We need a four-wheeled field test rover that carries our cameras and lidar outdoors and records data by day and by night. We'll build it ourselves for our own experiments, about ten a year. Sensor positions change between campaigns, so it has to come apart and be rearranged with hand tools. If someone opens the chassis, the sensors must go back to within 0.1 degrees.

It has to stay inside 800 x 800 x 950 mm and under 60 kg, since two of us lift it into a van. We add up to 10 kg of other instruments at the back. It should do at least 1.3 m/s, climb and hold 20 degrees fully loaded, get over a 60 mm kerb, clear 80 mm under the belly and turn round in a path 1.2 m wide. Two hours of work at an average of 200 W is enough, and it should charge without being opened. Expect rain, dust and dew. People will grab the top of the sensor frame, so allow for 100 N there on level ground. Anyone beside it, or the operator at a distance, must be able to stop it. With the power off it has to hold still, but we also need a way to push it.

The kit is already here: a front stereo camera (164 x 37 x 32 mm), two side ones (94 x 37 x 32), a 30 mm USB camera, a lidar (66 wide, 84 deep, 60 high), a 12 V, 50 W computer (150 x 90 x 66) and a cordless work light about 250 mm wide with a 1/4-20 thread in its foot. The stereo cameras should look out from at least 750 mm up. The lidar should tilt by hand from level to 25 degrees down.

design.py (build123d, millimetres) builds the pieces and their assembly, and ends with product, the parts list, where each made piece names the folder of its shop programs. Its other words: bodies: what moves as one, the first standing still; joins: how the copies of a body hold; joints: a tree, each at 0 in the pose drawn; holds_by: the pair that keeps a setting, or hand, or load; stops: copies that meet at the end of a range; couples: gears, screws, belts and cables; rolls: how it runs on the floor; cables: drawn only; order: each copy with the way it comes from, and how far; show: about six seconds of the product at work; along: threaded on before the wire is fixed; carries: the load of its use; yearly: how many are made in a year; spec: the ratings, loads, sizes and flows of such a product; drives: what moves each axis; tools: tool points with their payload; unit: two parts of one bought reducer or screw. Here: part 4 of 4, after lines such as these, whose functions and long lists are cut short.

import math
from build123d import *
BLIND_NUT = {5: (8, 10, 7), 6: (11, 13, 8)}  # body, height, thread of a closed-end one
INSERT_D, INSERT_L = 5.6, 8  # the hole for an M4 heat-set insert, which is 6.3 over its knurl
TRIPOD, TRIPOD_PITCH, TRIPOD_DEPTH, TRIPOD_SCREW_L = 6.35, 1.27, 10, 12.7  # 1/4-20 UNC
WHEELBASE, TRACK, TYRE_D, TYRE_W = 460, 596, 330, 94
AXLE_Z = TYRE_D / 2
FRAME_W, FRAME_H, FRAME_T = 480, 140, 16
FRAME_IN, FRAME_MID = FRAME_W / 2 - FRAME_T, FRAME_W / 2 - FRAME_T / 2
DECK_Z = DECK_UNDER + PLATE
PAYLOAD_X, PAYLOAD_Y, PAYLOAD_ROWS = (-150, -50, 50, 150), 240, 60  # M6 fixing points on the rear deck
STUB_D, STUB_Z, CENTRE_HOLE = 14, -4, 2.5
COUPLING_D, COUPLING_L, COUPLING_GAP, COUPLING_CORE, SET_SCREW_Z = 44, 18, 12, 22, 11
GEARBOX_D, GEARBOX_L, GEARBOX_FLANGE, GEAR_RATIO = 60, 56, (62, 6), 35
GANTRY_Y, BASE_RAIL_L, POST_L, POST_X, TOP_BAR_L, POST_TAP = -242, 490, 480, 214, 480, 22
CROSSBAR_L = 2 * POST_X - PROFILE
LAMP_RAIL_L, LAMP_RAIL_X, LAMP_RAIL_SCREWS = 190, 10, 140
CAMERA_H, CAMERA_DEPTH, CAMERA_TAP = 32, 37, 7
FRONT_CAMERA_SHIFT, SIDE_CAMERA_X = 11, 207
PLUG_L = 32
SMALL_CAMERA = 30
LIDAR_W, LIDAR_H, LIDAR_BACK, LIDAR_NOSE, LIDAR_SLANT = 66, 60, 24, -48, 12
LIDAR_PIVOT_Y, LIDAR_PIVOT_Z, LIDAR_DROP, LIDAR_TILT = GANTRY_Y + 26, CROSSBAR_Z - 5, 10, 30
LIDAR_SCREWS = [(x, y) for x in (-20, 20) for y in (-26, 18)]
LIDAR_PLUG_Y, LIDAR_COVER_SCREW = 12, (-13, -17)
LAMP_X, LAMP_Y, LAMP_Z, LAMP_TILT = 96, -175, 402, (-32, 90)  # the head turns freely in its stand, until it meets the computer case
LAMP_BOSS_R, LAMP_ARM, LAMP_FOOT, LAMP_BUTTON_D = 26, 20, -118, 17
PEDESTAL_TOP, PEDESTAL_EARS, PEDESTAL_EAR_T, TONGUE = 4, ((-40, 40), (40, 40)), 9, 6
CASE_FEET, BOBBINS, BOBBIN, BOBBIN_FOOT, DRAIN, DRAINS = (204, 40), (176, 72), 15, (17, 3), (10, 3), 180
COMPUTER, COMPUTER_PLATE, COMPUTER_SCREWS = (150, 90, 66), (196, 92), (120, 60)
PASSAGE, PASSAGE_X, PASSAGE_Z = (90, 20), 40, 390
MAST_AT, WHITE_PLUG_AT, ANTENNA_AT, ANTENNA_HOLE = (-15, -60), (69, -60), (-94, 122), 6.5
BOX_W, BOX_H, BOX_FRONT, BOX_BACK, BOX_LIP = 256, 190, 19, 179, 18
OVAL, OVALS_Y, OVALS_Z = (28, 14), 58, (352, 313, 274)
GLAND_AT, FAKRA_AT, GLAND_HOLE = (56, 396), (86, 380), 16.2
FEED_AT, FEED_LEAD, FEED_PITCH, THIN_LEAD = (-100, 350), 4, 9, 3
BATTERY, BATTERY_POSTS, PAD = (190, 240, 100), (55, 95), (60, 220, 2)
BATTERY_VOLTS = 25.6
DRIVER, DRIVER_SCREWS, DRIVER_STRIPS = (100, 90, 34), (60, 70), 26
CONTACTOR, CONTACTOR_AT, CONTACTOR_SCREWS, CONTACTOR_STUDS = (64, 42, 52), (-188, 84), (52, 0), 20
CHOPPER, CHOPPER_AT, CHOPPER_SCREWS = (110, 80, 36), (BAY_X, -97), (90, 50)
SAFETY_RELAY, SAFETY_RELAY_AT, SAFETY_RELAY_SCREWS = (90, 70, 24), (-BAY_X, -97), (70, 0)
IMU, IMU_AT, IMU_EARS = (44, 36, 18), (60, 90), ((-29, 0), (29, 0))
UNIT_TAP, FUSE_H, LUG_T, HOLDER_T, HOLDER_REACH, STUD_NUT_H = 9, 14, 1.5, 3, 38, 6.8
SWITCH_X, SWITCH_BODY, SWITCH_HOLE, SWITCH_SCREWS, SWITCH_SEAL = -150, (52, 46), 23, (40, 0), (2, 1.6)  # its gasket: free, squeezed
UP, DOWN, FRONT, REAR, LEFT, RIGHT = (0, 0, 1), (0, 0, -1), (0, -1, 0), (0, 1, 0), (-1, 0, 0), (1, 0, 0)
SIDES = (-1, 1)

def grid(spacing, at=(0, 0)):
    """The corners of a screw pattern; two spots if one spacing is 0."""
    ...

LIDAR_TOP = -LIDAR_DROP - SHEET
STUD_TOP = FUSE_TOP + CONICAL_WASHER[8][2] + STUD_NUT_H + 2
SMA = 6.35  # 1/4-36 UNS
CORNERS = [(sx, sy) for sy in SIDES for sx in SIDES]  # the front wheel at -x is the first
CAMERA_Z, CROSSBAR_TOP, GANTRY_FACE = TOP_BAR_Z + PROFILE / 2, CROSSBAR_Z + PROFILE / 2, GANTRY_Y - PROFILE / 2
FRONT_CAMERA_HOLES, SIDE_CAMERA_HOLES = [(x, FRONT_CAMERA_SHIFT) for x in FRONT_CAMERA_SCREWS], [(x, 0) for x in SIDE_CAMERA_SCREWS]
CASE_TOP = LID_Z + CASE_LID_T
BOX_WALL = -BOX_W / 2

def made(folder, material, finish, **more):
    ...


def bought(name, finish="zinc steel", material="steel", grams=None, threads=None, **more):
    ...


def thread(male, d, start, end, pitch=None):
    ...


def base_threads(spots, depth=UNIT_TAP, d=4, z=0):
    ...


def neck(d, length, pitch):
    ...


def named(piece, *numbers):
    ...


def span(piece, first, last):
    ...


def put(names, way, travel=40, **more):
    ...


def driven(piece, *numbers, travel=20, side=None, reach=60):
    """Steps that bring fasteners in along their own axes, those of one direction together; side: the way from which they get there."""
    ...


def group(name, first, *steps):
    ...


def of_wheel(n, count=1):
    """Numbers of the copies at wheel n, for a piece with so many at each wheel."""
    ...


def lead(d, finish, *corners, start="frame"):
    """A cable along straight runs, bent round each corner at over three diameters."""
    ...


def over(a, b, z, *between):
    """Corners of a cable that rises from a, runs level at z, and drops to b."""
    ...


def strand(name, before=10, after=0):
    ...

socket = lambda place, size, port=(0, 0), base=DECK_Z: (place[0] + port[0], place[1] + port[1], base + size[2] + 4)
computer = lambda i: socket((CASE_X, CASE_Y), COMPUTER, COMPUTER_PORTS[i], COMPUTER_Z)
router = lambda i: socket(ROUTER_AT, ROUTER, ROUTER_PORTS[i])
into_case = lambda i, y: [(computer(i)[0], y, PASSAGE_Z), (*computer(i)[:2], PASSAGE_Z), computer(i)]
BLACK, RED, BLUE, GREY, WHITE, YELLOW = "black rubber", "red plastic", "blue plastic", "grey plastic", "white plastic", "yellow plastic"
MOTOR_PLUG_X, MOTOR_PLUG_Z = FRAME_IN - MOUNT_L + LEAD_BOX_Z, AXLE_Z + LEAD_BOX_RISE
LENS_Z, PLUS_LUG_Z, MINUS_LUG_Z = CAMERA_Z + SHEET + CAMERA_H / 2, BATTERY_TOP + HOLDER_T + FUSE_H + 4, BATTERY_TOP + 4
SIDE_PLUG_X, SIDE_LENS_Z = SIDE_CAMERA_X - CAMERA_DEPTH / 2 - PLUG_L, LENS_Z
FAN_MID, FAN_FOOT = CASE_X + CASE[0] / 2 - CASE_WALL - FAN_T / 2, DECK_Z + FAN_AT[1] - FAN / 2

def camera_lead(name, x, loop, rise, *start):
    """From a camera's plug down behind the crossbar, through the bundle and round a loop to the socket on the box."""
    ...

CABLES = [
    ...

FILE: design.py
    lead(5, BLUE, router(3), *[(*p, 320) for p in (router(3)[:2], (computer(2)[0], 70))], *into_case(2, 70)),
    lead(2, RED, (FAN_MID, computer(7)[1], FAN_FOOT), (FAN_MID, computer(7)[1], FAN_FOOT - 12), (*computer(7)[:2], FAN_FOOT - 12), computer(7)),
    lead(3, BLACK, socket(IMU_AT, IMU), (*IMU_AT, PASSAGE_Z), *into_case(4, 50)),
    lead(6, BLACK, (BOX_WALL + 16, *FAKRA_AT), (-20, *FAKRA_AT), *into_case(3, FAKRA_AT[0])),
    lead(3, BLACK, *[(MAST_AT[0] - 1.6, MAST_AT[1], z) for z in (CASE_TOP - 10, 405)], (130, -88, 405), (130, -88, 355), (*computer(6)[:2], 355), computer(6)),
    lead(3, BLACK, *over((MAST_AT[0] + 1.6, MAST_AT[1], CASE_TOP - 10), (*WHITE_PLUG_AT, CASE_TOP - 10), 420)),
    camera_lead("coupled", -4, -175, 3, (-SIDE_PLUG_X, GANTRY_Y, SIDE_LENS_Z), (-125, GANTRY_Y, SIDE_LENS_Z), (-80, -220, LENS_Z - 8), (-30, -215, LENS_Z - 8)),
    camera_lead("side", 4, -165, -3, (SIDE_PLUG_X, GANTRY_Y, SIDE_LENS_Z), (125, GANTRY_Y, SIDE_LENS_Z), (80, -220, LENS_Z - 8), (30, -215, LENS_Z - 8)),
    camera_lead("front", 0, -182, 0, (0, GANTRY_Y - FRONT_CAMERA_SHIFT + CAMERA_DEPTH / 2 + PLUG_L, LENS_Z)),
    lead(THIN_LEAD, BLACK, (0, GANTRY_Y + 18, CROSSBAR_TOP + 15), (0, -167, CROSSBAR_TOP + 15), (20, -146, 620), (18, -150, 562), *strand("small"), (-156, 30, 380), (-156, OVALS_Y, OVALS_Z[0]), (-60, OVALS_Y, OVALS_Z[0]), *into_case(0, OVALS_Y)),
    lead(6, BLACK, (0, LIDAR_PIVOT_Y + LIDAR_PLUG_Y, LIDAR_PIVOT_Z + LIDAR_TOP - LIDAR_H - 14), (0, LIDAR_PIVOT_Y + LIDAR_PLUG_Y, 534), *strand("lidar", 12), (-178, 10, 400), (-178, *GLAND_AT),
         (router(1)[0], *GLAND_AT), (*router(1)[:2], GLAND_AT[1]), router(1), start="lidar"),
    lead(THIN_LEAD, WHITE, (*WHITE_PLUG_AT, CASE_TOP + 20), (*WHITE_PLUG_AT, 474), (80, -68, 490), (82, -81, 510), (66, -101, 525), (36, -126, 534), (14, -160, 532), *strand("white"),
         (-143, OVALS_Y - 8, 366), (-143, OVALS_Y, 332), (-143, OVALS_Y, OVALS_Z[2]), (-85, OVALS_Y, OVALS_Z[2]), (*router(2)[:2], 305), router(2)),
]

WHEELS = ["front right", "front left", "rear right", "rear left"]
GEARMOTOR = "brushless planetary gearmotor 24 V 150 W 3000 rpm, gearbox 35:1, with spring brake 0.4 N m and magnetic encoder"
GEARMOTOR_PARTS = ["Gearbox case", "Gearbox carrier", "Sun pinion", "Motor stator", "Motor rotor", "Brake body", "Brake disc", "Encoder", "Encoder magnet"]
WHEEL, LAMP, LIDAR = "pneumatic wheel 3.50-6, chevron tread, steel rim", "cordless LED work light 20 V 20 W 2000 lm with friction pivots and protected battery", "solid-state lidar 12 V 9 W"
LAMP_PARTS = ["Lamp head-1", "Lamp lens-1", "Lamp reflector-1", "Lamp LED-1", "Lamp heat sink-1", "Lamp driver-1", "Lamp button-1", "Lamp battery-1"]
MOTOR_DRIVER, CONVERTER_NAME = "two-channel brushless driver 24 V, 40 V at most, 15 A a channel, with CAN, enable input and brake terminals", "potted DC converter 24 V to 12 V 120 W"
AL, AL_SHEET, AL_PROFILE, STEEL = "aluminium 6061-T6", "aluminium 5052-H32", "aluminium 6063-T6", "steel C45"
SILVER, BLACK_ANODISED, DARK = "#b9c2cb aluminium", "#17181b aluminium", "#17181b paint"
stock = lambda name: {"bought": name, "finish": "stainless steel"}


def wheel_body(n):
    single = ["Axle", "Inner spacer", "Retaining ring", "Coupling key", "Spider", "Gearbox carrier", "Hub key", "Hub", "Hub washer", "Hub bolt", "Rim", "Tyre", "Inner tube"]
    many = {"Bearing inner ring": 2, "Coupling hub": 2, "Set screw": 2, "Wheel bolt": 4}
    return [f"{p}-{n}" for p in single] + [c for p, count in many.items() for c in named(p, *of_wheel(n, count))]


def drive_steps(n):
    """The gearmotor of wheel n is lowered in with its mount and screwed fast. The bearing unit then enters from outside, and its axle is turned
    until the coupling's jaws slip into the spider. The motor stays where it is when the bearing unit comes out."""
    out = (CORNERS[n - 1][0], 0, 0)
    inward, (first, second), screws = (-out[0], 0, 0), of_wheel(n, 2), of_wheel(n, 4)
    bearing = lambda k: [f"Bearing outer ring-{k}", f"Bearing inner ring-{k}"]
    return [
        group(f"motor unit {n}", [f"{p}-{n}" for p in GEARMOTOR_PARTS], put(f"Coupling hub-{second}", out, 25), *driven("Set screw", second), put(f"Spider-{n}", out, 15),
              put(f"Motor mount-{n}", out, 60), *driven("Gearbox screw", *screws)),
        {"put": [f"@motor unit {n}"], "path": [[5 * inward[0], 0, 0], [0, 0, 130]]}, *driven("Motor mount screw", first, second, travel=25),
        group(f"bearing unit {n}", f"Bearing housing-{n}", put(f"Lip seal-{n}", inward, 70), put(bearing(second), inward, 65), put(f"Housing ring-{n}", inward, 45), put(f"Axle-{n}", out, 100),
              put(f"Inner spacer-{n}", inward, 70), put(bearing(first), inward, 45), put(f"Retaining ring-{n}", inward, 30), put(f"Coupling key-{n}", UP, 20), put(f"Coupling hub-{first}", inward, 25),
              *driven("Set screw", first), put(f"Housing O-ring-{n}", inward, 60)),
        put(f"@bearing unit {n}", out, 55), *driven("Bonded seal", *screws), *driven("Housing screw", *screws, travel=40),
    ]


def wheel_steps(n):
    out = (CORNERS[n - 1][0], 0, 0)
    return [put(f"Hub key-{n}", UP, 20), put(f"Hub-{n}", out), put(f"Hub washer-{n}", out, 10), *driven("Hub bolt", n, travel=25),
            put([f"{p}-{n}" for p in ("Rim", "Tyre", "Inner tube")], out, 80), *driven("Wheel bolt", *of_wheel(n, 4))]


def with_nuts(name, bar, nuts, way, travel):
    return group(name, bar, put(nuts, way, travel))


slot_nuts = lambda *numbers: named("Slot nut", *numbers)
gusset_screws = lambda *numbers: driven("Gusset screw", *numbers)
between_posts = lambda *numbers: driven("Gusset screw", *numbers, travel=150, side=FRONT)  # the length of a straight driver is free behind each
# The gussets that face each other are screwed to crossbar and top bar on the bench. The crossbar is lowered onto the posts' stop pins, which set its height and level.
GANTRY_STEPS = [
    with_nuts("base rail", "Base rail-1", slot_nuts(1, 2, 19, 20, 21, 27, 28, 29, 30), RIGHT, BASE_RAIL_L), put("@base rail", UP),
    with_nuts("lamp rail", "Lamp rail-1", slot_nuts(22, 25, 26), RIGHT, LAMP_RAIL_L), put("@lamp rail", UP),
    put("Rail clamp-1", UP), *driven("Bonded seal", 17, 18), *driven("Clamp screw"), put(named("Foot bracket", 1, 2), FRONT), *gusset_screws(19, 20, 21, 22),
    put(named("Gantry stay", 1, 2), UP), *driven("Stay deck screw"), *driven("Stay screw"),
    group("lamp", "Lamp pedestal-1", put(["Lamp stand-1", *LAMP_PARTS], UP), *driven("Tripod washer", travel=45), *driven("Tripod screw", 1, travel=55)),
    {"put": ["@lamp"], "path": [[0, TONGUE, 0], [0, 0, 230]]}, *driven("Pedestal washer", travel=230), *driven("Pedestal screw", travel=230),
    *[step for n in (1, 2) for step in (group(f"post {n}", f"Post-{n}", put(slot_nuts(*range(10 + n, 19, 2)), UP, POST_L), *driven("Stop pin", n, travel=30)), put(f"@post {n}", UP))],
    *driven("Post seal"), *driven("Post screw", travel=55), put(named("Gusset", 1, 2), FRONT), *between_posts(1, 2, 11, 12),
    group("crossbar", "Crossbar-1", put(slot_nuts(3, 4, 5, 6, 9, 10, 23, 24), RIGHT, CROSSBAR_L), put(named("Gusset", 5, 6), UP), *gusset_screws(5, 6)),
    put("@crossbar", UP, 170), *between_posts(15, 16), put(named("Gusset", 3, 4, 9, 10), FRONT), *between_posts(3, 4, 13, 14, 9, 10),
    put("Small camera-1", UP, 50), *driven("Tripod screw", 2, 3),
    group("lidar", "Lidar block-1", put("Left lidar ear-1", RIGHT), put("Right lidar ear-1", LEFT), *[step for piece in ("Pivot washer", "Pivot screw", "Lock washer", "Lock screw") for step in driven(piece)],
          put(["Lidar-1", "Lidar window-1"], DOWN), *driven("Lidar screw", travel=35)),
    put("@lidar", DOWN, 50), *driven("Block screw", travel=35),
    group("front camera", "Front camera plate-1", put(["Front camera-1", "Front camera plug-1"], UP), *driven("Camera screw")),
    group("top bar", "Top bar-1", put(slot_nuts(7, 8, 31, 32, 33, 34, 35, 36), RIGHT, TOP_BAR_L), put(named("Gusset", 7, 8), DOWN), *gusset_screws(7, 8), put(named("Camera plate", 1, 2), UP),
          put("@front camera", UP), *driven("Plate screw")),
    put("@top bar", UP, 50), *between_posts(17, 18), *[put([f"Side camera-{n}", f"Side camera plug-{n}"], UP) for n in (1, 2)], *driven("Side camera screw"),
]
SIDE_GROMMETS, FRONT_GROMMETS = ["Oval grommet-1", "Oval grommet-2", "Feed grommet-2"], ["Feed grommet-1", "Passage grommet-1"]
DECK_STEPS = [
    *[step for piece in ("Foot nut", "Small deck nut", "Deck nut", "Payload nut") for step in driven(piece)], put("Box gasket-1", UP), *driven("Box spacer"),
    put(["Converter-1", *span("Converter terminal", 1, 4)], UP), put(["Router-1", "Stop receiver-1", "Inertial unit-1", "Terminal block-1", "Cable clip-1"], UP), *driven("Deck unit screw"),
    group("box front", "Box front-1", *driven("Box nut")),
    group("box", "Box shell-1", put("Box frame-1", REAR), *driven("Back nut"), put("@box front", DOWN, BOX_H), *driven("Box screw"), put("Lip spacer-1", DOWN), *driven("Lip screw"),
          put(SIDE_GROMMETS, LEFT, 15), put(FRONT_GROMMETS, FRONT, 15), put("Passage collar-1", FRONT), put(["Cable gland-1", "Camera socket-1"], LEFT, 25), put("Cable gland-2", RIGHT, 25),
          *driven("Panel nut", 6, 7, 8), put("Rod antenna-1", UP, 15), *driven("Antenna nut", 1), put("Back gasket-1", REAR), *driven("Back spacer")),
    put("@box", UP, 150), *driven("Box foot screw"),
    group("box back", "Box back-1", put("Stop button-1", REAR, 50), put("Stop button nut-1", FRONT, 45)), put("@box back", REAR, 50), *driven("Back screw"),
    *[group(f"hood {n}", f"Vent hood-{n}", put(f"Filter mat-{n}", LEFT)) for n in (1, 2)],
    group("case", "Computer case-1", *driven("Case insert"), put("@hood 2", RIGHT), *driven("Hood screw", travel=45), *driven("Hood nut")),
    put("@case", FRONT, 30), *driven("Case washer", travel=210), *driven("Case screw", travel=210), *driven("Rubber mount", travel=210),
    group("computer", "Computer-1", put("Computer plate-1", DOWN), *driven("Computer screw")), put("@computer", UP, 200), *driven("Mount screw"),
    *[{"put": [name], "path": [[-25, 0, 0], [0, 0, 90]]} for name in ("Fan-1", "Fan guard-1")], put("@hood 1", RIGHT), *driven("Fan screw", travel=60), *driven("Fan nut"),
    put("Lid gasket-1", UP), group("lid", "Case lid-1", put(["Mast antenna-1", "Lid plug-1"], UP, 15), *driven("Antenna nut", 2, 3)), put("@lid", UP, 20), *driven("Lid screw"),
    *GANTRY_STEPS, {"put": named("Lead coupler", 1, 2), "in_place": "threaded"},  # each is plugged in between two lengths of lead
    {"put": named("Bundle tie", 1, 2), "in_place": "tied"},
]
FLOOR_STANDOFFS, PANEL_STANDOFFS = span("Standoff", 1, 4), span("Standoff", 5, 12)
ORDER = [
    {"put": ["Floor plate-1"]}, *driven("Floor nut"), put(FLOOR_STANDOFFS, DOWN, 25),
    *[put([f"Driver heat sink-{n}", f"Driver board-{n}"], UP) for n in (1, 2)], put(["Contactor-1", "Brake chopper-1", "Safety relay-1"], UP), *driven("Floor unit screw"),
    put("Control board-1", UP), *driven("Board screw", 1, 2, 3, 4),
    put("Centre channel-1", UP), *[with_nuts(f"rail {n}", f"Cross rail-{n}", named("Rail nut", *nuts), RIGHT, 2 * FRAME_IN) for n, nuts in enumerate(((1, 2), (3, 4), (5, 6), (7, 8, 9)), 1)],
    put("@rail 1", FRONT), put("@rail 2", REAR), *driven("Floor rail screw"), put("Side frame-1", LEFT), put("Side frame-2", RIGHT), *driven("Deck dowel"), *driven("Floor edge screw"),
    put(named("Channel post", 1, 2), FRONT), put(named("Channel post", 3, 4), REAR), put("@rail 3", FRONT), put("@rail 4", REAR), *driven("Rail end screw", travel=35),
    group("rear panel", "Rear panel-1", *driven("Cover nut"), put(PANEL_STANDOFFS, REAR, 25), put("Power board-1", FRONT), *driven("Board screw", *range(5, 13)),
          put("Switch gasket-1", FRONT), put("Main switch-1", FRONT), *driven("Switch screw"),
          put(["Restart button-1", "Charge socket-1", "Vent-1", "Brake release switch-1", "Deck socket-1"], REAR), *driven("Panel nut", 1, 2, 3, 4, 5, travel=35)),
    put("@rear panel", REAR, 65), put("Front panel-1", FRONT), *driven("Panel screw"), put("Name plate-1", FRONT),
    group("fuse cover", "Fuse cover-1", put("Fuse gasket-1", FRONT), put(named("Cover spacer"), FRONT)), put("@fuse cover", REAR), *driven("Cover screw"),
    *[step for n in (1, 2, 3, 4) for step in drive_steps(n)],
    put("Battery pad-1", UP, 150), put("Battery-1", UP, 150), group("strap", "Battery strap-1", put(named("Strap pad", 1, 2), DOWN, 110)), put("@strap", UP, 150), *driven("Strap screw", travel=150),
    group("main fuse", "Fuse holder-1", *[put(f"{piece}-1", UP) for piece in ("Main fuse", "Plus lug", "Stud washer", "Stud nut", "Stud cap")]),
    put("@main fuse", UP), put("Minus lug-1", UP), *driven("Terminal washer"), put(["Plus bolt-1", "Minus bolt-1"], UP), put("Bolt cap-1", UP),
    put("Deck gasket-1", UP), *driven("Gasket spacer"), group("deck", "Deck plate-1", *DECK_STEPS), put("@deck", UP, 60), put("Edge strip-1", FRONT), *driven("Deck screw"), *driven("Stay frame screw", travel=25),
    *[step for n in (1, 2, 3, 4) for step in wheel_steps(n)],
]

product = {
    "name": "Four-wheeled field test rover",
    "yearly": 10,
    "pieces": {
        "Side frame": made("side_frame", AL, BLACK_ANODISED),
        "Cross rail": made("cross_rail", AL_PROFILE, BLACK_ANODISED),
        "Front panel": made("front_panel", AL_SHEET, DARK),
        "Rear panel": made("rear_panel", AL_SHEET, DARK),
        "Fuse cover": made("fuse_cover", AL_SHEET, DARK),
        "Fuse gasket": made("fuse_gasket", "foam", BLACK),
        "Switch gasket": made("switch_gasket", "rubber EPDM", BLACK),
        "Name plate": made("name_plate", "acrylic", "white plastic"),
        "Channel post": made("channel_post", AL, "aluminium"),
        "Centre channel": made("centre_channel", AL_SHEET, "aluminium"),
        "Floor plate": made("floor_plate", AL_SHEET, DARK),
        "Deck plate": made("deck_plate", AL, DARK),
        "Edge strip": made("edge_strip", AL_SHEET, SILVER),
        "Deck gasket": made("deck_gasket", "foam", BLACK),
        "Battery strap": made("battery_strap", AL_SHEET, "aluminium"),
        "Battery pad": made("battery_pad", "rubber EPDM", BLACK),
        "Strap pad": made("strap_pad", "foam", BLACK),
        "Bearing housing": made("bearing_housing", AL, BLACK_ANODISED),
        "Motor mount": made("motor_mount", AL, "aluminium"),
        "Inner spacer": made("inner_spacer", STEEL, "blackened steel"),
        "Axle": made("axle", STEEL, "nickel"),
        "Hub": made("hub", STEEL, "zinc steel"),
        "Hub washer": made("hub_washer", STEEL, "zinc steel"),
        "Base rail": made("base_rail", AL_PROFILE, SILVER),
        "Lamp rail": made("lamp_rail", AL_PROFILE, SILVER),
        "Post": made("post", AL_PROFILE, SILVER),
        "Crossbar": made("crossbar", AL_PROFILE, SILVER),
        "Top bar": made("top_bar", AL_PROFILE, SILVER),
        "Gusset": made("gusset", AL, SILVER),
        "Foot bracket": made("foot_bracket", AL, SILVER),
        "Gantry stay": made("gantry_stay", AL, BLACK_ANODISED),
        "Camera plate": made("camera_plate", AL_SHEET, SILVER),
        "Front camera plate": made("front_camera_plate", AL_SHEET, SILVER),
        "Rail clamp": made("rail_clamp", AL_SHEET, SILVER),
        "Lidar block": made("lidar_block", AL, SILVER),
        "Left lidar ear": made("left_lidar_ear", AL_SHEET, SILVER),
        "Right lidar ear": made("right_lidar_ear", AL_SHEET, SILVER),
        "Lamp pedestal": made("lamp_pedestal", "PA12", "black plastic"),
        "Computer case": made("computer_case", "PA12", "black plastic"),
        "Case lid": made("case_lid", "PA12", "#1c2c52 plastic"),
        "Lid gasket": made("lid_gasket", "foam", BLACK),
        "Vent hood": made("vent_hood", "PA12", "black plastic"),
        "Passage collar": made("passage_collar", "foam", BLACK),
        "Computer plate": made("computer_plate", AL_SHEET, "aluminium"),
        "Box shell": made("box_shell", AL_SHEET, "#cfd4d8 paint"),
        "Box front": made("box_front", AL_SHEET, DARK),
        "Box back": made("box_back", AL_SHEET, "#4a4a4e paint"),
        "Box frame": made("box_frame", AL_SHEET, "#cfd4d8 paint"),
        "Back gasket": made("back_gasket", "foam", BLACK),
        "Box gasket": made("box_gasket", "foam", BLACK),
        "Power board": made("power_board", "FR4", "green"),
        "Control board": made("control_board", "FR4", "green"),
        "Tyre": bought(WHEEL, "#2b2b2b rubber", "rubber NR", 1150),
        "Inner tube": bought(WHEEL, BLACK, "rubber", 170),
        "Rim": bought(WHEEL, DARK, "steel", 780),  # with the tube's valve
        "Gearbox case": bought(GEARMOTOR, "blackened steel", "steel", 420),
        "Gearbox carrier": bought(GEARMOTOR, "steel", "steel", 300),
        "Sun pinion": bought(GEARMOTOR, "steel", "steel", 20),
        "Motor stator": bought(GEARMOTOR, "black paint", "steel", 560),
        "Motor rotor": bought(GEARMOTOR, "steel", "steel", 200),
        "Brake body": bought(GEARMOTOR, "zinc steel", "steel", 220),
        "Brake disc": bought(GEARMOTOR, "brown plastic", "bakelite", 15),
        "Encoder": bought(GEARMOTOR, "black plastic", "PA6", 15),
        "Encoder magnet": bought(GEARMOTOR, "steel", "steel", 1),
        "Bearing outer ring": {"bought": "BEARING 6004"},  # sealed, 2RS; drawn as two rings without balls
        "Bearing inner ring": {"bought": "BEARING 6004"},
        "Housing O-ring": {"bought": "ORING 82x2", "material": "rubber NBR", "finish": BLACK},
        "Bonded seal": bought("bonded sealing washer M6, 6.7 x 11 x 1", "stainless steel", "stainless steel 304"),
        "Post seal": bought("bonded sealing washer M8, 8.7 x 14 x 1", "stainless steel", "stainless steel 304"),
        "Lip seal": bought("shaft seal DIN 3760 A 25x35x7", BLACK, "rubber NBR", 6),
        "Retaining ring": bought("retaining ring DIN 471 20x1.2", "blackened steel", "spring steel", flexible=True),
        "Housing ring": bought("retaining ring DIN 472 42x1.75", "blackened steel", "spring steel", flexible=True),
        "Coupling key": bought("parallel key DIN 6885 A 5x5x14", "steel", STEEL),
        "Hub key": bought("parallel key DIN 6885 A 6x6x22", "steel", STEEL),
        "Coupling hub": bought("jaw coupling hub 44 mm, bore 14, 30 N m", "aluminium", "aluminium 7075-T6", threads=[thread(False, 5, (0, COUPLING_D / 2, SET_SCREW_Z), (0, STUB_D / 2 + 2.3, SET_SCREW_Z))]),
        "Spider": bought("jaw coupling spider 44 mm, 98 Shore A", RED, "TPU"),
        "Battery": bought("LiFePO4 battery 25.6 V 20 Ah with protection board and thermistor", "#20364f plastic", "ABS", 4200, base_threads(grid((2 * BATTERY_POSTS[0], 0), (0, BATTERY_POSTS[1])), -13, 6, BATTERY[2] + 4)),
        "Main fuse": bought("battery terminal fuse 58 V 50 A", RED, "PBT-GF30", 20),
        "Plus lug": bought("cable lug M8, 6 mm2", "tin", "copper"),
        "Minus lug": bought("cable lug M6, 6 mm2", "tin", "copper"),
        "Fuse holder": bought("terminal fuse holder 58 V 300 A, copper bar with an insulated M8 stud", "tin", "copper", 45, [thread(True, 8, (HOLDER_REACH, 0, STUD_TOP), (HOLDER_REACH, 0, HOLDER_T + FUSE_H))]),
        "Terminal washer": bought("conical spring washer DIN 6796 M6", "stainless steel", "stainless spring steel 301"),
        "Stud washer": bought("conical spring washer DIN 6796 M8", "stainless steel", "stainless spring steel 301"),
        "Stud cap": bought("insulating cap for a 13 mm hexagon", RED, "rubber EPDM"),
        "Bolt cap": bought("insulating cap for a 10 mm hexagon", RED, "rubber EPDM"),
        "Driver heat sink": bought(MOTOR_DRIVER, "aluminium", AL_PROFILE, 200, base_threads(grid(DRIVER_SCREWS))),
        "Driver board": bought(MOTOR_DRIVER, "#14502e plastic", "FR4", 70),
        "Contactor": bought("sealed DC contactor 100 A with mirror contact, coil 24 V 3 W", "black plastic", "PBT-GF30", 190, base_threads(grid(CONTACTOR_SCREWS))),
        "Brake chopper": bought("brake chopper 30.5 V 20 A with resistor 1.5 ohm, 200 W for two minutes, and thermal cut-out", "aluminium", AL_PROFILE, 450, base_threads(grid(CHOPPER_SCREWS))),
        "Safety relay": bought("two-channel safety relay 24 V 2 W with monitored reset, two contacts of 6 A", YELLOW, "PA6", 150, base_threads(grid(SAFETY_RELAY_SCREWS))),
        "Main switch": bought("battery main switch 48 V 100 A", RED, "PA6-GF30", 110, base_threads(grid(SWITCH_SCREWS), -UNIT_TAP)),
        "Restart button": bought("sealed push button 16 mm, 24 V 2 A", "stainless steel", "stainless steel 304", 15, neck(16, 12, 1.5)),
        "Brake release switch": bought("sealed key switch 16 mm, latching changeover 24 V 5 A", "stainless steel", "stainless steel 304", 25, neck(16, 12, 1.5)),
        "Deck socket": bought("sealed panel socket 16 mm with angled plug, two poles of 30 V 10 A and seven for signals", "black plastic", "PA6", 35, neck(16, 12, 1.5)),
        "Charge socket": bought("sealed charge socket 16 mm with cap, 30 V 10 A", "black plastic", "PA6", 15, neck(16, 12, 1.5)),
        "Vent": bought("membrane vent M16", "black plastic", "PA6", 4, neck(16, 10, 1.5)),
        "Stop button": bought("emergency stop button 22 mm, two break contacts 24 V 3 A", RED, "PA6", 45, neck(22, 14, 1.5)),
        "Stop button nut": bought("panel nut M22x1.5", "black plastic", "PA6", threads=[thread(False, 22, (0, 0, 0), (0, 0, 5), 1.5)]),
        "Panel nut": bought("panel nut M16x1.5", "black plastic", "PA6", threads=[thread(False, 16, (0, 0, 0), (0, 0, 4), 1.5)]),
        "Antenna nut": bought("SMA nut 1/4-36", "nickel", "brass C360", threads=[thread(False, SMA, (0, 0, 0), (0, 0, 2), 0.706)]),
        "Cable clip": bought("screw-down cable clip for a 6 mm lead", "black plastic", "PA6"),
        "Oval grommet": bought("oval sealing grommet 28 x 14 for a 3 mm lead", BLACK, "rubber EPDM"),
        "Feed grommet": bought("oval sealing grommet 28 x 14 for two 4 mm leads", BLACK, "rubber EPDM"),
        "Passage grommet": bought("oval open grommet 90 x 20", BLACK, "rubber EPDM"),
        "Cable gland": {"bought": "GLAND M16", "finish": "black plastic"},
        "Camera socket": bought("four-way FAKRA panel socket with plug", "#19a9c4 plastic", "PA6", 18, neck(16, 10, 1.5)),
        "Lead coupler": bought("FAKRA in-line coupler", "#19a9c4 plastic", "PA6", 6),
        "Bundle tie": bought("hook-and-loop cable tie", "black plastic", "PA6", flexible=True),
        "Rod antenna": bought("868 MHz rod antenna on an SMA socket", "black plastic", "ABS", 20, neck(SMA, 10, 0.706)),
        "Mast antenna": bought("GNSS and Wi-Fi mast antenna with a stud base", "black plastic", "ABS", 45, neck(SMA, 10, 0.706)),
        "Lid plug": bought("SMA panel socket with plug", "#5b6fc0 plastic", "PA6", 6, neck(SMA, 10, 0.706)),
        "Front camera": bought("stereo camera, 120 mm baseline, 12 V 1.5 W", "#101114 paint", AL, 240, base_threads(FRONT_CAMERA_HOLES, CAMERA_TAP)),
        "Front camera plug": bought("stereo camera, 120 mm baseline, 12 V 1.5 W", "#19a9c4 plastic", "PA6", 4),
        "Side camera": bought("stereo camera, 50 mm baseline, 12 V 1.5 W", "#101114 paint", AL, 150, base_threads(SIDE_CAMERA_HOLES, CAMERA_TAP)),
        "Side camera plug": bought("stereo camera, 50 mm baseline, 12 V 1.5 W", "#19a9c4 plastic", "PA6", 4),
        "Small camera": bought("USB machine-vision camera 5 V 3 W with lens", "#101114 paint", AL, 50, [thread(False, TRIPOD, (s * SMALL_CAMERA / 2, 0, 0), (s * (SMALL_CAMERA / 2 - TRIPOD_DEPTH), 0, 0), TRIPOD_PITCH) for s in SIDES]),
        "Lidar": bought(LIDAR, "#aeb8c6 aluminium", AL, 485, base_threads(LIDAR_SCREWS, -7, 3, LIDAR_TOP)),
        "Lidar window": bought(LIDAR, "#0b3a32 plastic", "glass", 12),
        "Lamp stand": bought(LAMP, "#1b1c1e plastic", "PC-ABS", 300, [thread(False, TRIPOD, (0, 0, LAMP_FOOT), (0, 0, LAMP_FOOT + TRIPOD_DEPTH), TRIPOD_PITCH)]),
        "Lamp head": bought(LAMP, "#fdc010 plastic", "PC-ABS", 520),
        "Lamp lens": bought(LAMP, "clear", "PC", 23),
        "Lamp reflector": bought(LAMP, "chrome", "PC", 15),
        "Lamp LED": bought(LAMP, "#f0c860 plastic", AL, 4),
        "Lamp heat sink": bought(LAMP, "aluminium", AL_PROFILE, 100),
        "Lamp driver": bought(LAMP, "#14502e plastic", "FR4", 15),
        "Lamp button": bought(LAMP, BLACK, "TPE", 2),
        "Lamp battery": bought(LAMP, "black plastic", "PC-ABS", 360),
        "Computer": bought("embedded computer 12 V 50 W with fan and camera inputs", "#2b2d31 aluminium", AL, 950, base_threads(grid(COMPUTER_SCREWS))),
        "Fan": bought("fan 60 x 60 x 15, 12 V 1.5 W", "black plastic", "PBT-GF30", 30),
        "Fan guard": bought("wire finger guard 60 mm", "chrome"),
        "Filter mat": bought("air filter mat G3, 67 x 67 x 6, open-cell", "#3a3a3a plastic", "foam", 1),
        "Converter": bought(CONVERTER_NAME, "#16171a paint", AL, 510),
        "Converter terminal": bought(CONVERTER_NAME, "nickel", "brass C360"),
        "Router": bought("Wi-Fi router 12 V 6 W with a powered port", "#2b2d31 aluminium", AL, 230),
        "Stop receiver": bought("radio stop receiver 868 MHz, 24 V 1 W, with an SMA socket and two relay contacts that open when the link is lost", "yellow plastic", "ABS", 80),
        "Terminal block": bought("spring terminal block 20 A, twelve ways", GREY, "PA6", 45),
        "Inertial unit": bought("inertial measurement unit 5 V 0.5 W", "#d8641c paint", AL, 45),
        "Rubber mount": bought("rubber mount 15 x 15 with a hexagon foot, M4 stud and M4 socket", BLACK, "rubber NR", 11, neck(4, 10, 0.7) + base_threads([(0, 0)], -7, 4, BOBBIN)),
        "Slot nut": bought("slot nut M6 with spring ball, for 8 mm slots", threads=[thread(False, 6, (0, 0, -0.5), (0, 0, -8))]),
        **{piece: bought("spacer washer 5.3 x 10 x 2", "stainless steel", "stainless steel 304") for piece in ("Gasket spacer", "Cover spacer", "Box spacer", "Back spacer")},
        "Lip spacer": bought("spacer 4.3 x 8 x 3", "black plastic", "PA6"),
        **{piece: bought(f"closed-end self-clinching nut M{d}", threads=base_threads([(0, 0)], BLIND_NUT[d][2] + 0.9, d, -0.9)) for piece, d in (("Cover nut", 5), ("Payload nut", 6))},
        "Rail nut": bought("slot nut M5 with spring ball, for 6 mm slots", threads=[thread(False, 5, (0, 0, -0.5), (0, 0, -6.5))]),
        "Tripod screw": bought("socket cap screw 1/4-20 x 1/2", "stainless steel", "stainless steel 304", threads=neck(TRIPOD, TRIPOD_SCREW_L, TRIPOD_PITCH)),

        **{piece: stock(name) for name, pieces in {
            "ISO7380 M3x8": ["Board screw", "Lidar screw"], "ISO7380 M4x8": ["Mount screw", "Box screw", "Deck unit screw"], "ISO7380 M4x12": ["Lid screw"],
            "ISO7380 M4x10": ["Floor unit screw", "Switch screw", "Computer screw", "Lip screw"], "ISO7380 M4x20": ["Hood screw"], "ISO7380 M4x35": ["Fan screw"], "ISO10511 M4": ["Fan nut", "Hood nut"],
            "ISO7380 M5x8": ["Floor rail screw", "Strap screw"], "ISO7380 M5x10": ["Floor edge screw", "Box foot screw", "Back screw", "Case screw"],
            "ISO7380 M5x12": ["Panel screw", "Deck screw", "Cover screw", "Stay deck screw"], "ISO7380 M5x16": ["Pedestal screw"], "ISO7380 M5x20": ["Stay frame screw"],
            "ISO7380 M6x10": ["Clamp screw", "Plate screw"], "ISO7380 M6x12": ["Gusset screw", "Stay screw"], "ISO7380 M6x30": ["Rail end screw", "Block screw"],
            "ISO4762 M4x8": ["Camera screw", "Side camera screw"], "ISO4762 M4x10": ["Lock screw"], "ISO4762 M5x10": ["Pivot screw"], "ISO4762 M5x16": ["Gearbox screw"],
            "ISO4762 M5x20": ["Motor mount screw"], "ISO4762 M6x35": ["Housing screw"], "ISO4762 M8x50": ["Post screw"],
            "ISO4017 M6x12": ["Minus bolt"], "ISO4017 M6x16": ["Plus bolt"], "ISO4017 M8x12": ["Wheel bolt"], "ISO4017 M8x20": ["Hub bolt"], "ISO4026 M5x10": ["Set screw"], "ISO4032 M8": ["Stud nut"],
            "ISO7089 M4": ["Lock washer"], "ISO7089 M5": ["Pivot washer"], "STANDOFF M3x20": ["Standoff"], "ISO2338 5x14": ["Deck dowel"], "ISO2338 5x26": ["Stop pin"],
            "CLINCH M4": ["Small deck nut", "Box nut"], "CLINCH M5": ["Floor nut", "Deck nut", "Back nut"], "CLINCH M6": ["Foot nut"]}.items() for piece in pieces},
        "Case insert": bought("heat-set insert M4 x 8 for a 5.6 hole", "brass", "brass C360", threads=base_threads([(0, 0)], -INSERT_L)),
        **{piece: bought("large washer ISO 7093 M5", "stainless steel", "stainless steel 304") for piece in ("Pedestal washer", "Case washer")},
        "Tripod washer": bought("large washer ISO 7093 M6", "stainless steel", "stainless steel 304"),
    },
    "bodies": {
        "frame": ["Floor plate-1"],
        **{f"{wheel} wheel": wheel_body(n) for n, wheel in enumerate(WHEELS, 1)},
        **{f"{wheel} rotor": [f"{p}-{n}" for p in ("Motor rotor", "Sun pinion", "Brake disc", "Encoder magnet")] for n, wheel in enumerate(WHEELS, 1)},
        "lidar": ["Left lidar ear-1", "Right lidar ear-1", "Lidar-1", "Lidar window-1", *named("Lidar screw")],
        "lamp": LAMP_PARTS,
    },
    "joins": [
        ["Name plate-1", "Front panel-1", "glue"], ["Battery pad-1", "Centre channel-1", "glue"], *[[pad, "Battery strap-1", "glue"] for pad in named("Strap pad", 1, 2)],
        ["Lamp button-1", "Lamp head-1", "press"],  # its maker traps it between the head's two shells, which are drawn as one
        ["Bolt cap-1", "Plus bolt-1", "press"], ["Stud cap-1", "Stud nut-1", "press"],
        ["Box frame-1", "Box shell-1", "weld"],  # TIG
        ["Fuse gasket-1", "Fuse cover-1", "glue"], ["Back gasket-1", "Box frame-1", "glue"], ["Passage collar-1", "Box front-1", "glue"],
        *[[f"{pin}-{n}", f"{host}-{n}", "press"] for pin, host in (("Deck dowel", "Side frame"), ("Stop pin", "Post")) for n in (1, 2)],
        # Nuts and standoffs are clinched into their sheets, and the knurled inserts are melted in
        *[[nut, sheet, "press"] for sheet, nuts in {
            "Floor plate-1": named("Floor nut") + FLOOR_STANDOFFS, "Rear panel-1": named("Cover nut") + PANEL_STANDOFFS,
            "Deck plate-1": named("Foot nut") + named("Small deck nut") + named("Deck nut") + named("Payload nut"),
            "Box front-1": named("Box nut"), "Box frame-1": named("Back nut"), "Computer case-1": named("Case insert")}.items() for nut in nuts],
        *[[f"Lip seal-{n}", f"Bearing housing-{n}", "press"] for n in (1, 2, 3, 4)],
        *[[f"Bearing inner ring-{k}", f"Axle-{n}", "press"] for n in (1, 2, 3, 4) for k in of_wheel(n, 2)],
        *[[f"Retaining ring-{n}", f"Axle-{n}", "snap"] for n in (1, 2, 3, 4)],
        *[[f"Housing ring-{n}", f"Bearing housing-{n}", "snap"] for n in (1, 2, 3, 4)],
        *[[grommet, "Box shell-1", "snap"] for grommet in SIDE_GROMMETS],
        *[[grommet, "Box front-1", "snap"] for grommet in FRONT_GROMMETS],
    ],
    "joints": [
        *[{"name": f"{wheel} {part}", "type": "hinge", "on": "frame", "moves": f"{wheel} {part}", "at": [sx * x, sy * WHEELBASE / 2, AXLE_Z], "axis": [1, 0, 0]}
          for part, x in (("wheel", FRAME_W / 2), ("rotor", MOTOR_PLUG_X)) for wheel, (sx, sy) in zip(WHEELS, CORNERS)],
        {"name": "lidar tilt", "type": "hinge", "on": "frame", "moves": "lidar", "at": [0, LIDAR_PIVOT_Y, LIDAR_PIVOT_Z], "axis": [1, 0, 0], "range": [0, LIDAR_TILT], "holds_by": ["Lidar block-1", "Right lidar ear-1"]},
        {"name": "lamp tilt", "type": "hinge", "on": "frame", "moves": "lamp", "at": [LAMP_X, LAMP_Y, LAMP_Z], "axis": [-1, 0, 0], "range": list(LAMP_TILT), "holds_by": ["Lamp stand-1", "Lamp head-1"]},
    ],
    "stops": [
        {"joint": "lidar tilt", "at": 0, "between": ["Right lidar ear-1", "Crossbar-1"]},
        {"joint": "lidar tilt", "at": LIDAR_TILT, "between": ["Right lidar ear-1", "Lock screw-1"]},
        *[{"joint": "lamp tilt", "at": angle, "between": ["Lamp head-1", "Computer case-1"]} for angle in LAMP_TILT],
    ],
    "couples": [{"follows": f"{wheel} rotor", "drive": f"{wheel} wheel", "ratio": GEAR_RATIO, "between": [f"Sun pinion-{n}", f"Gearbox carrier-{n}"], "unit": True} for n, wheel in enumerate(WHEELS, 1)],
    "drives": [{"joint": f"{wheel} wheel", "by": [f"Motor stator-{n}", f"Motor rotor-{n}"], "rated": 12.5, "peak": 24, "speed": 514, "brake": True} for n, wheel in enumerate(WHEELS, 1)],
    "rolls": {"along": list(FRONT), "wheels": [[f"{wheel} wheel", f"Tyre-{n}"] for n, wheel in enumerate(WHEELS, 1)]},
    "tools": [{"on": "Deck plate-1", "at": [0, PAYLOAD_Y, DECK_Z], "payload_kg": 10}],
    "carries": [{"on": ["Deck plate-1"], "newtons": 100}],
    "cables": CABLES,
    "order": ORDER,
    "show": [
        {"move": {"lidar tilt": 20, "lamp tilt": -15}, "seconds": 1},
        {"light": True, "seconds": 0.5},
        {"move": {"roll": 700}, "seconds": 2},
        {"move": {"lidar tilt": 0, "lamp tilt": 0}, "seconds": 1},
        {"move": {"roll": 0}, "seconds": 1.5},
    ],
    "spec": {"grams": 52000, "size": [790, 690, 814], "volts": BATTERY_VOLTS, "watts": 200, "run_hours": 2,
             "loads": [{"on": "Top bar-1", "newtons": 100, "way": list(REAR)},
                       *[{"joint": f"{wheel} wheel", "newton_metres": 24} for wheel in WHEELS]]},
}
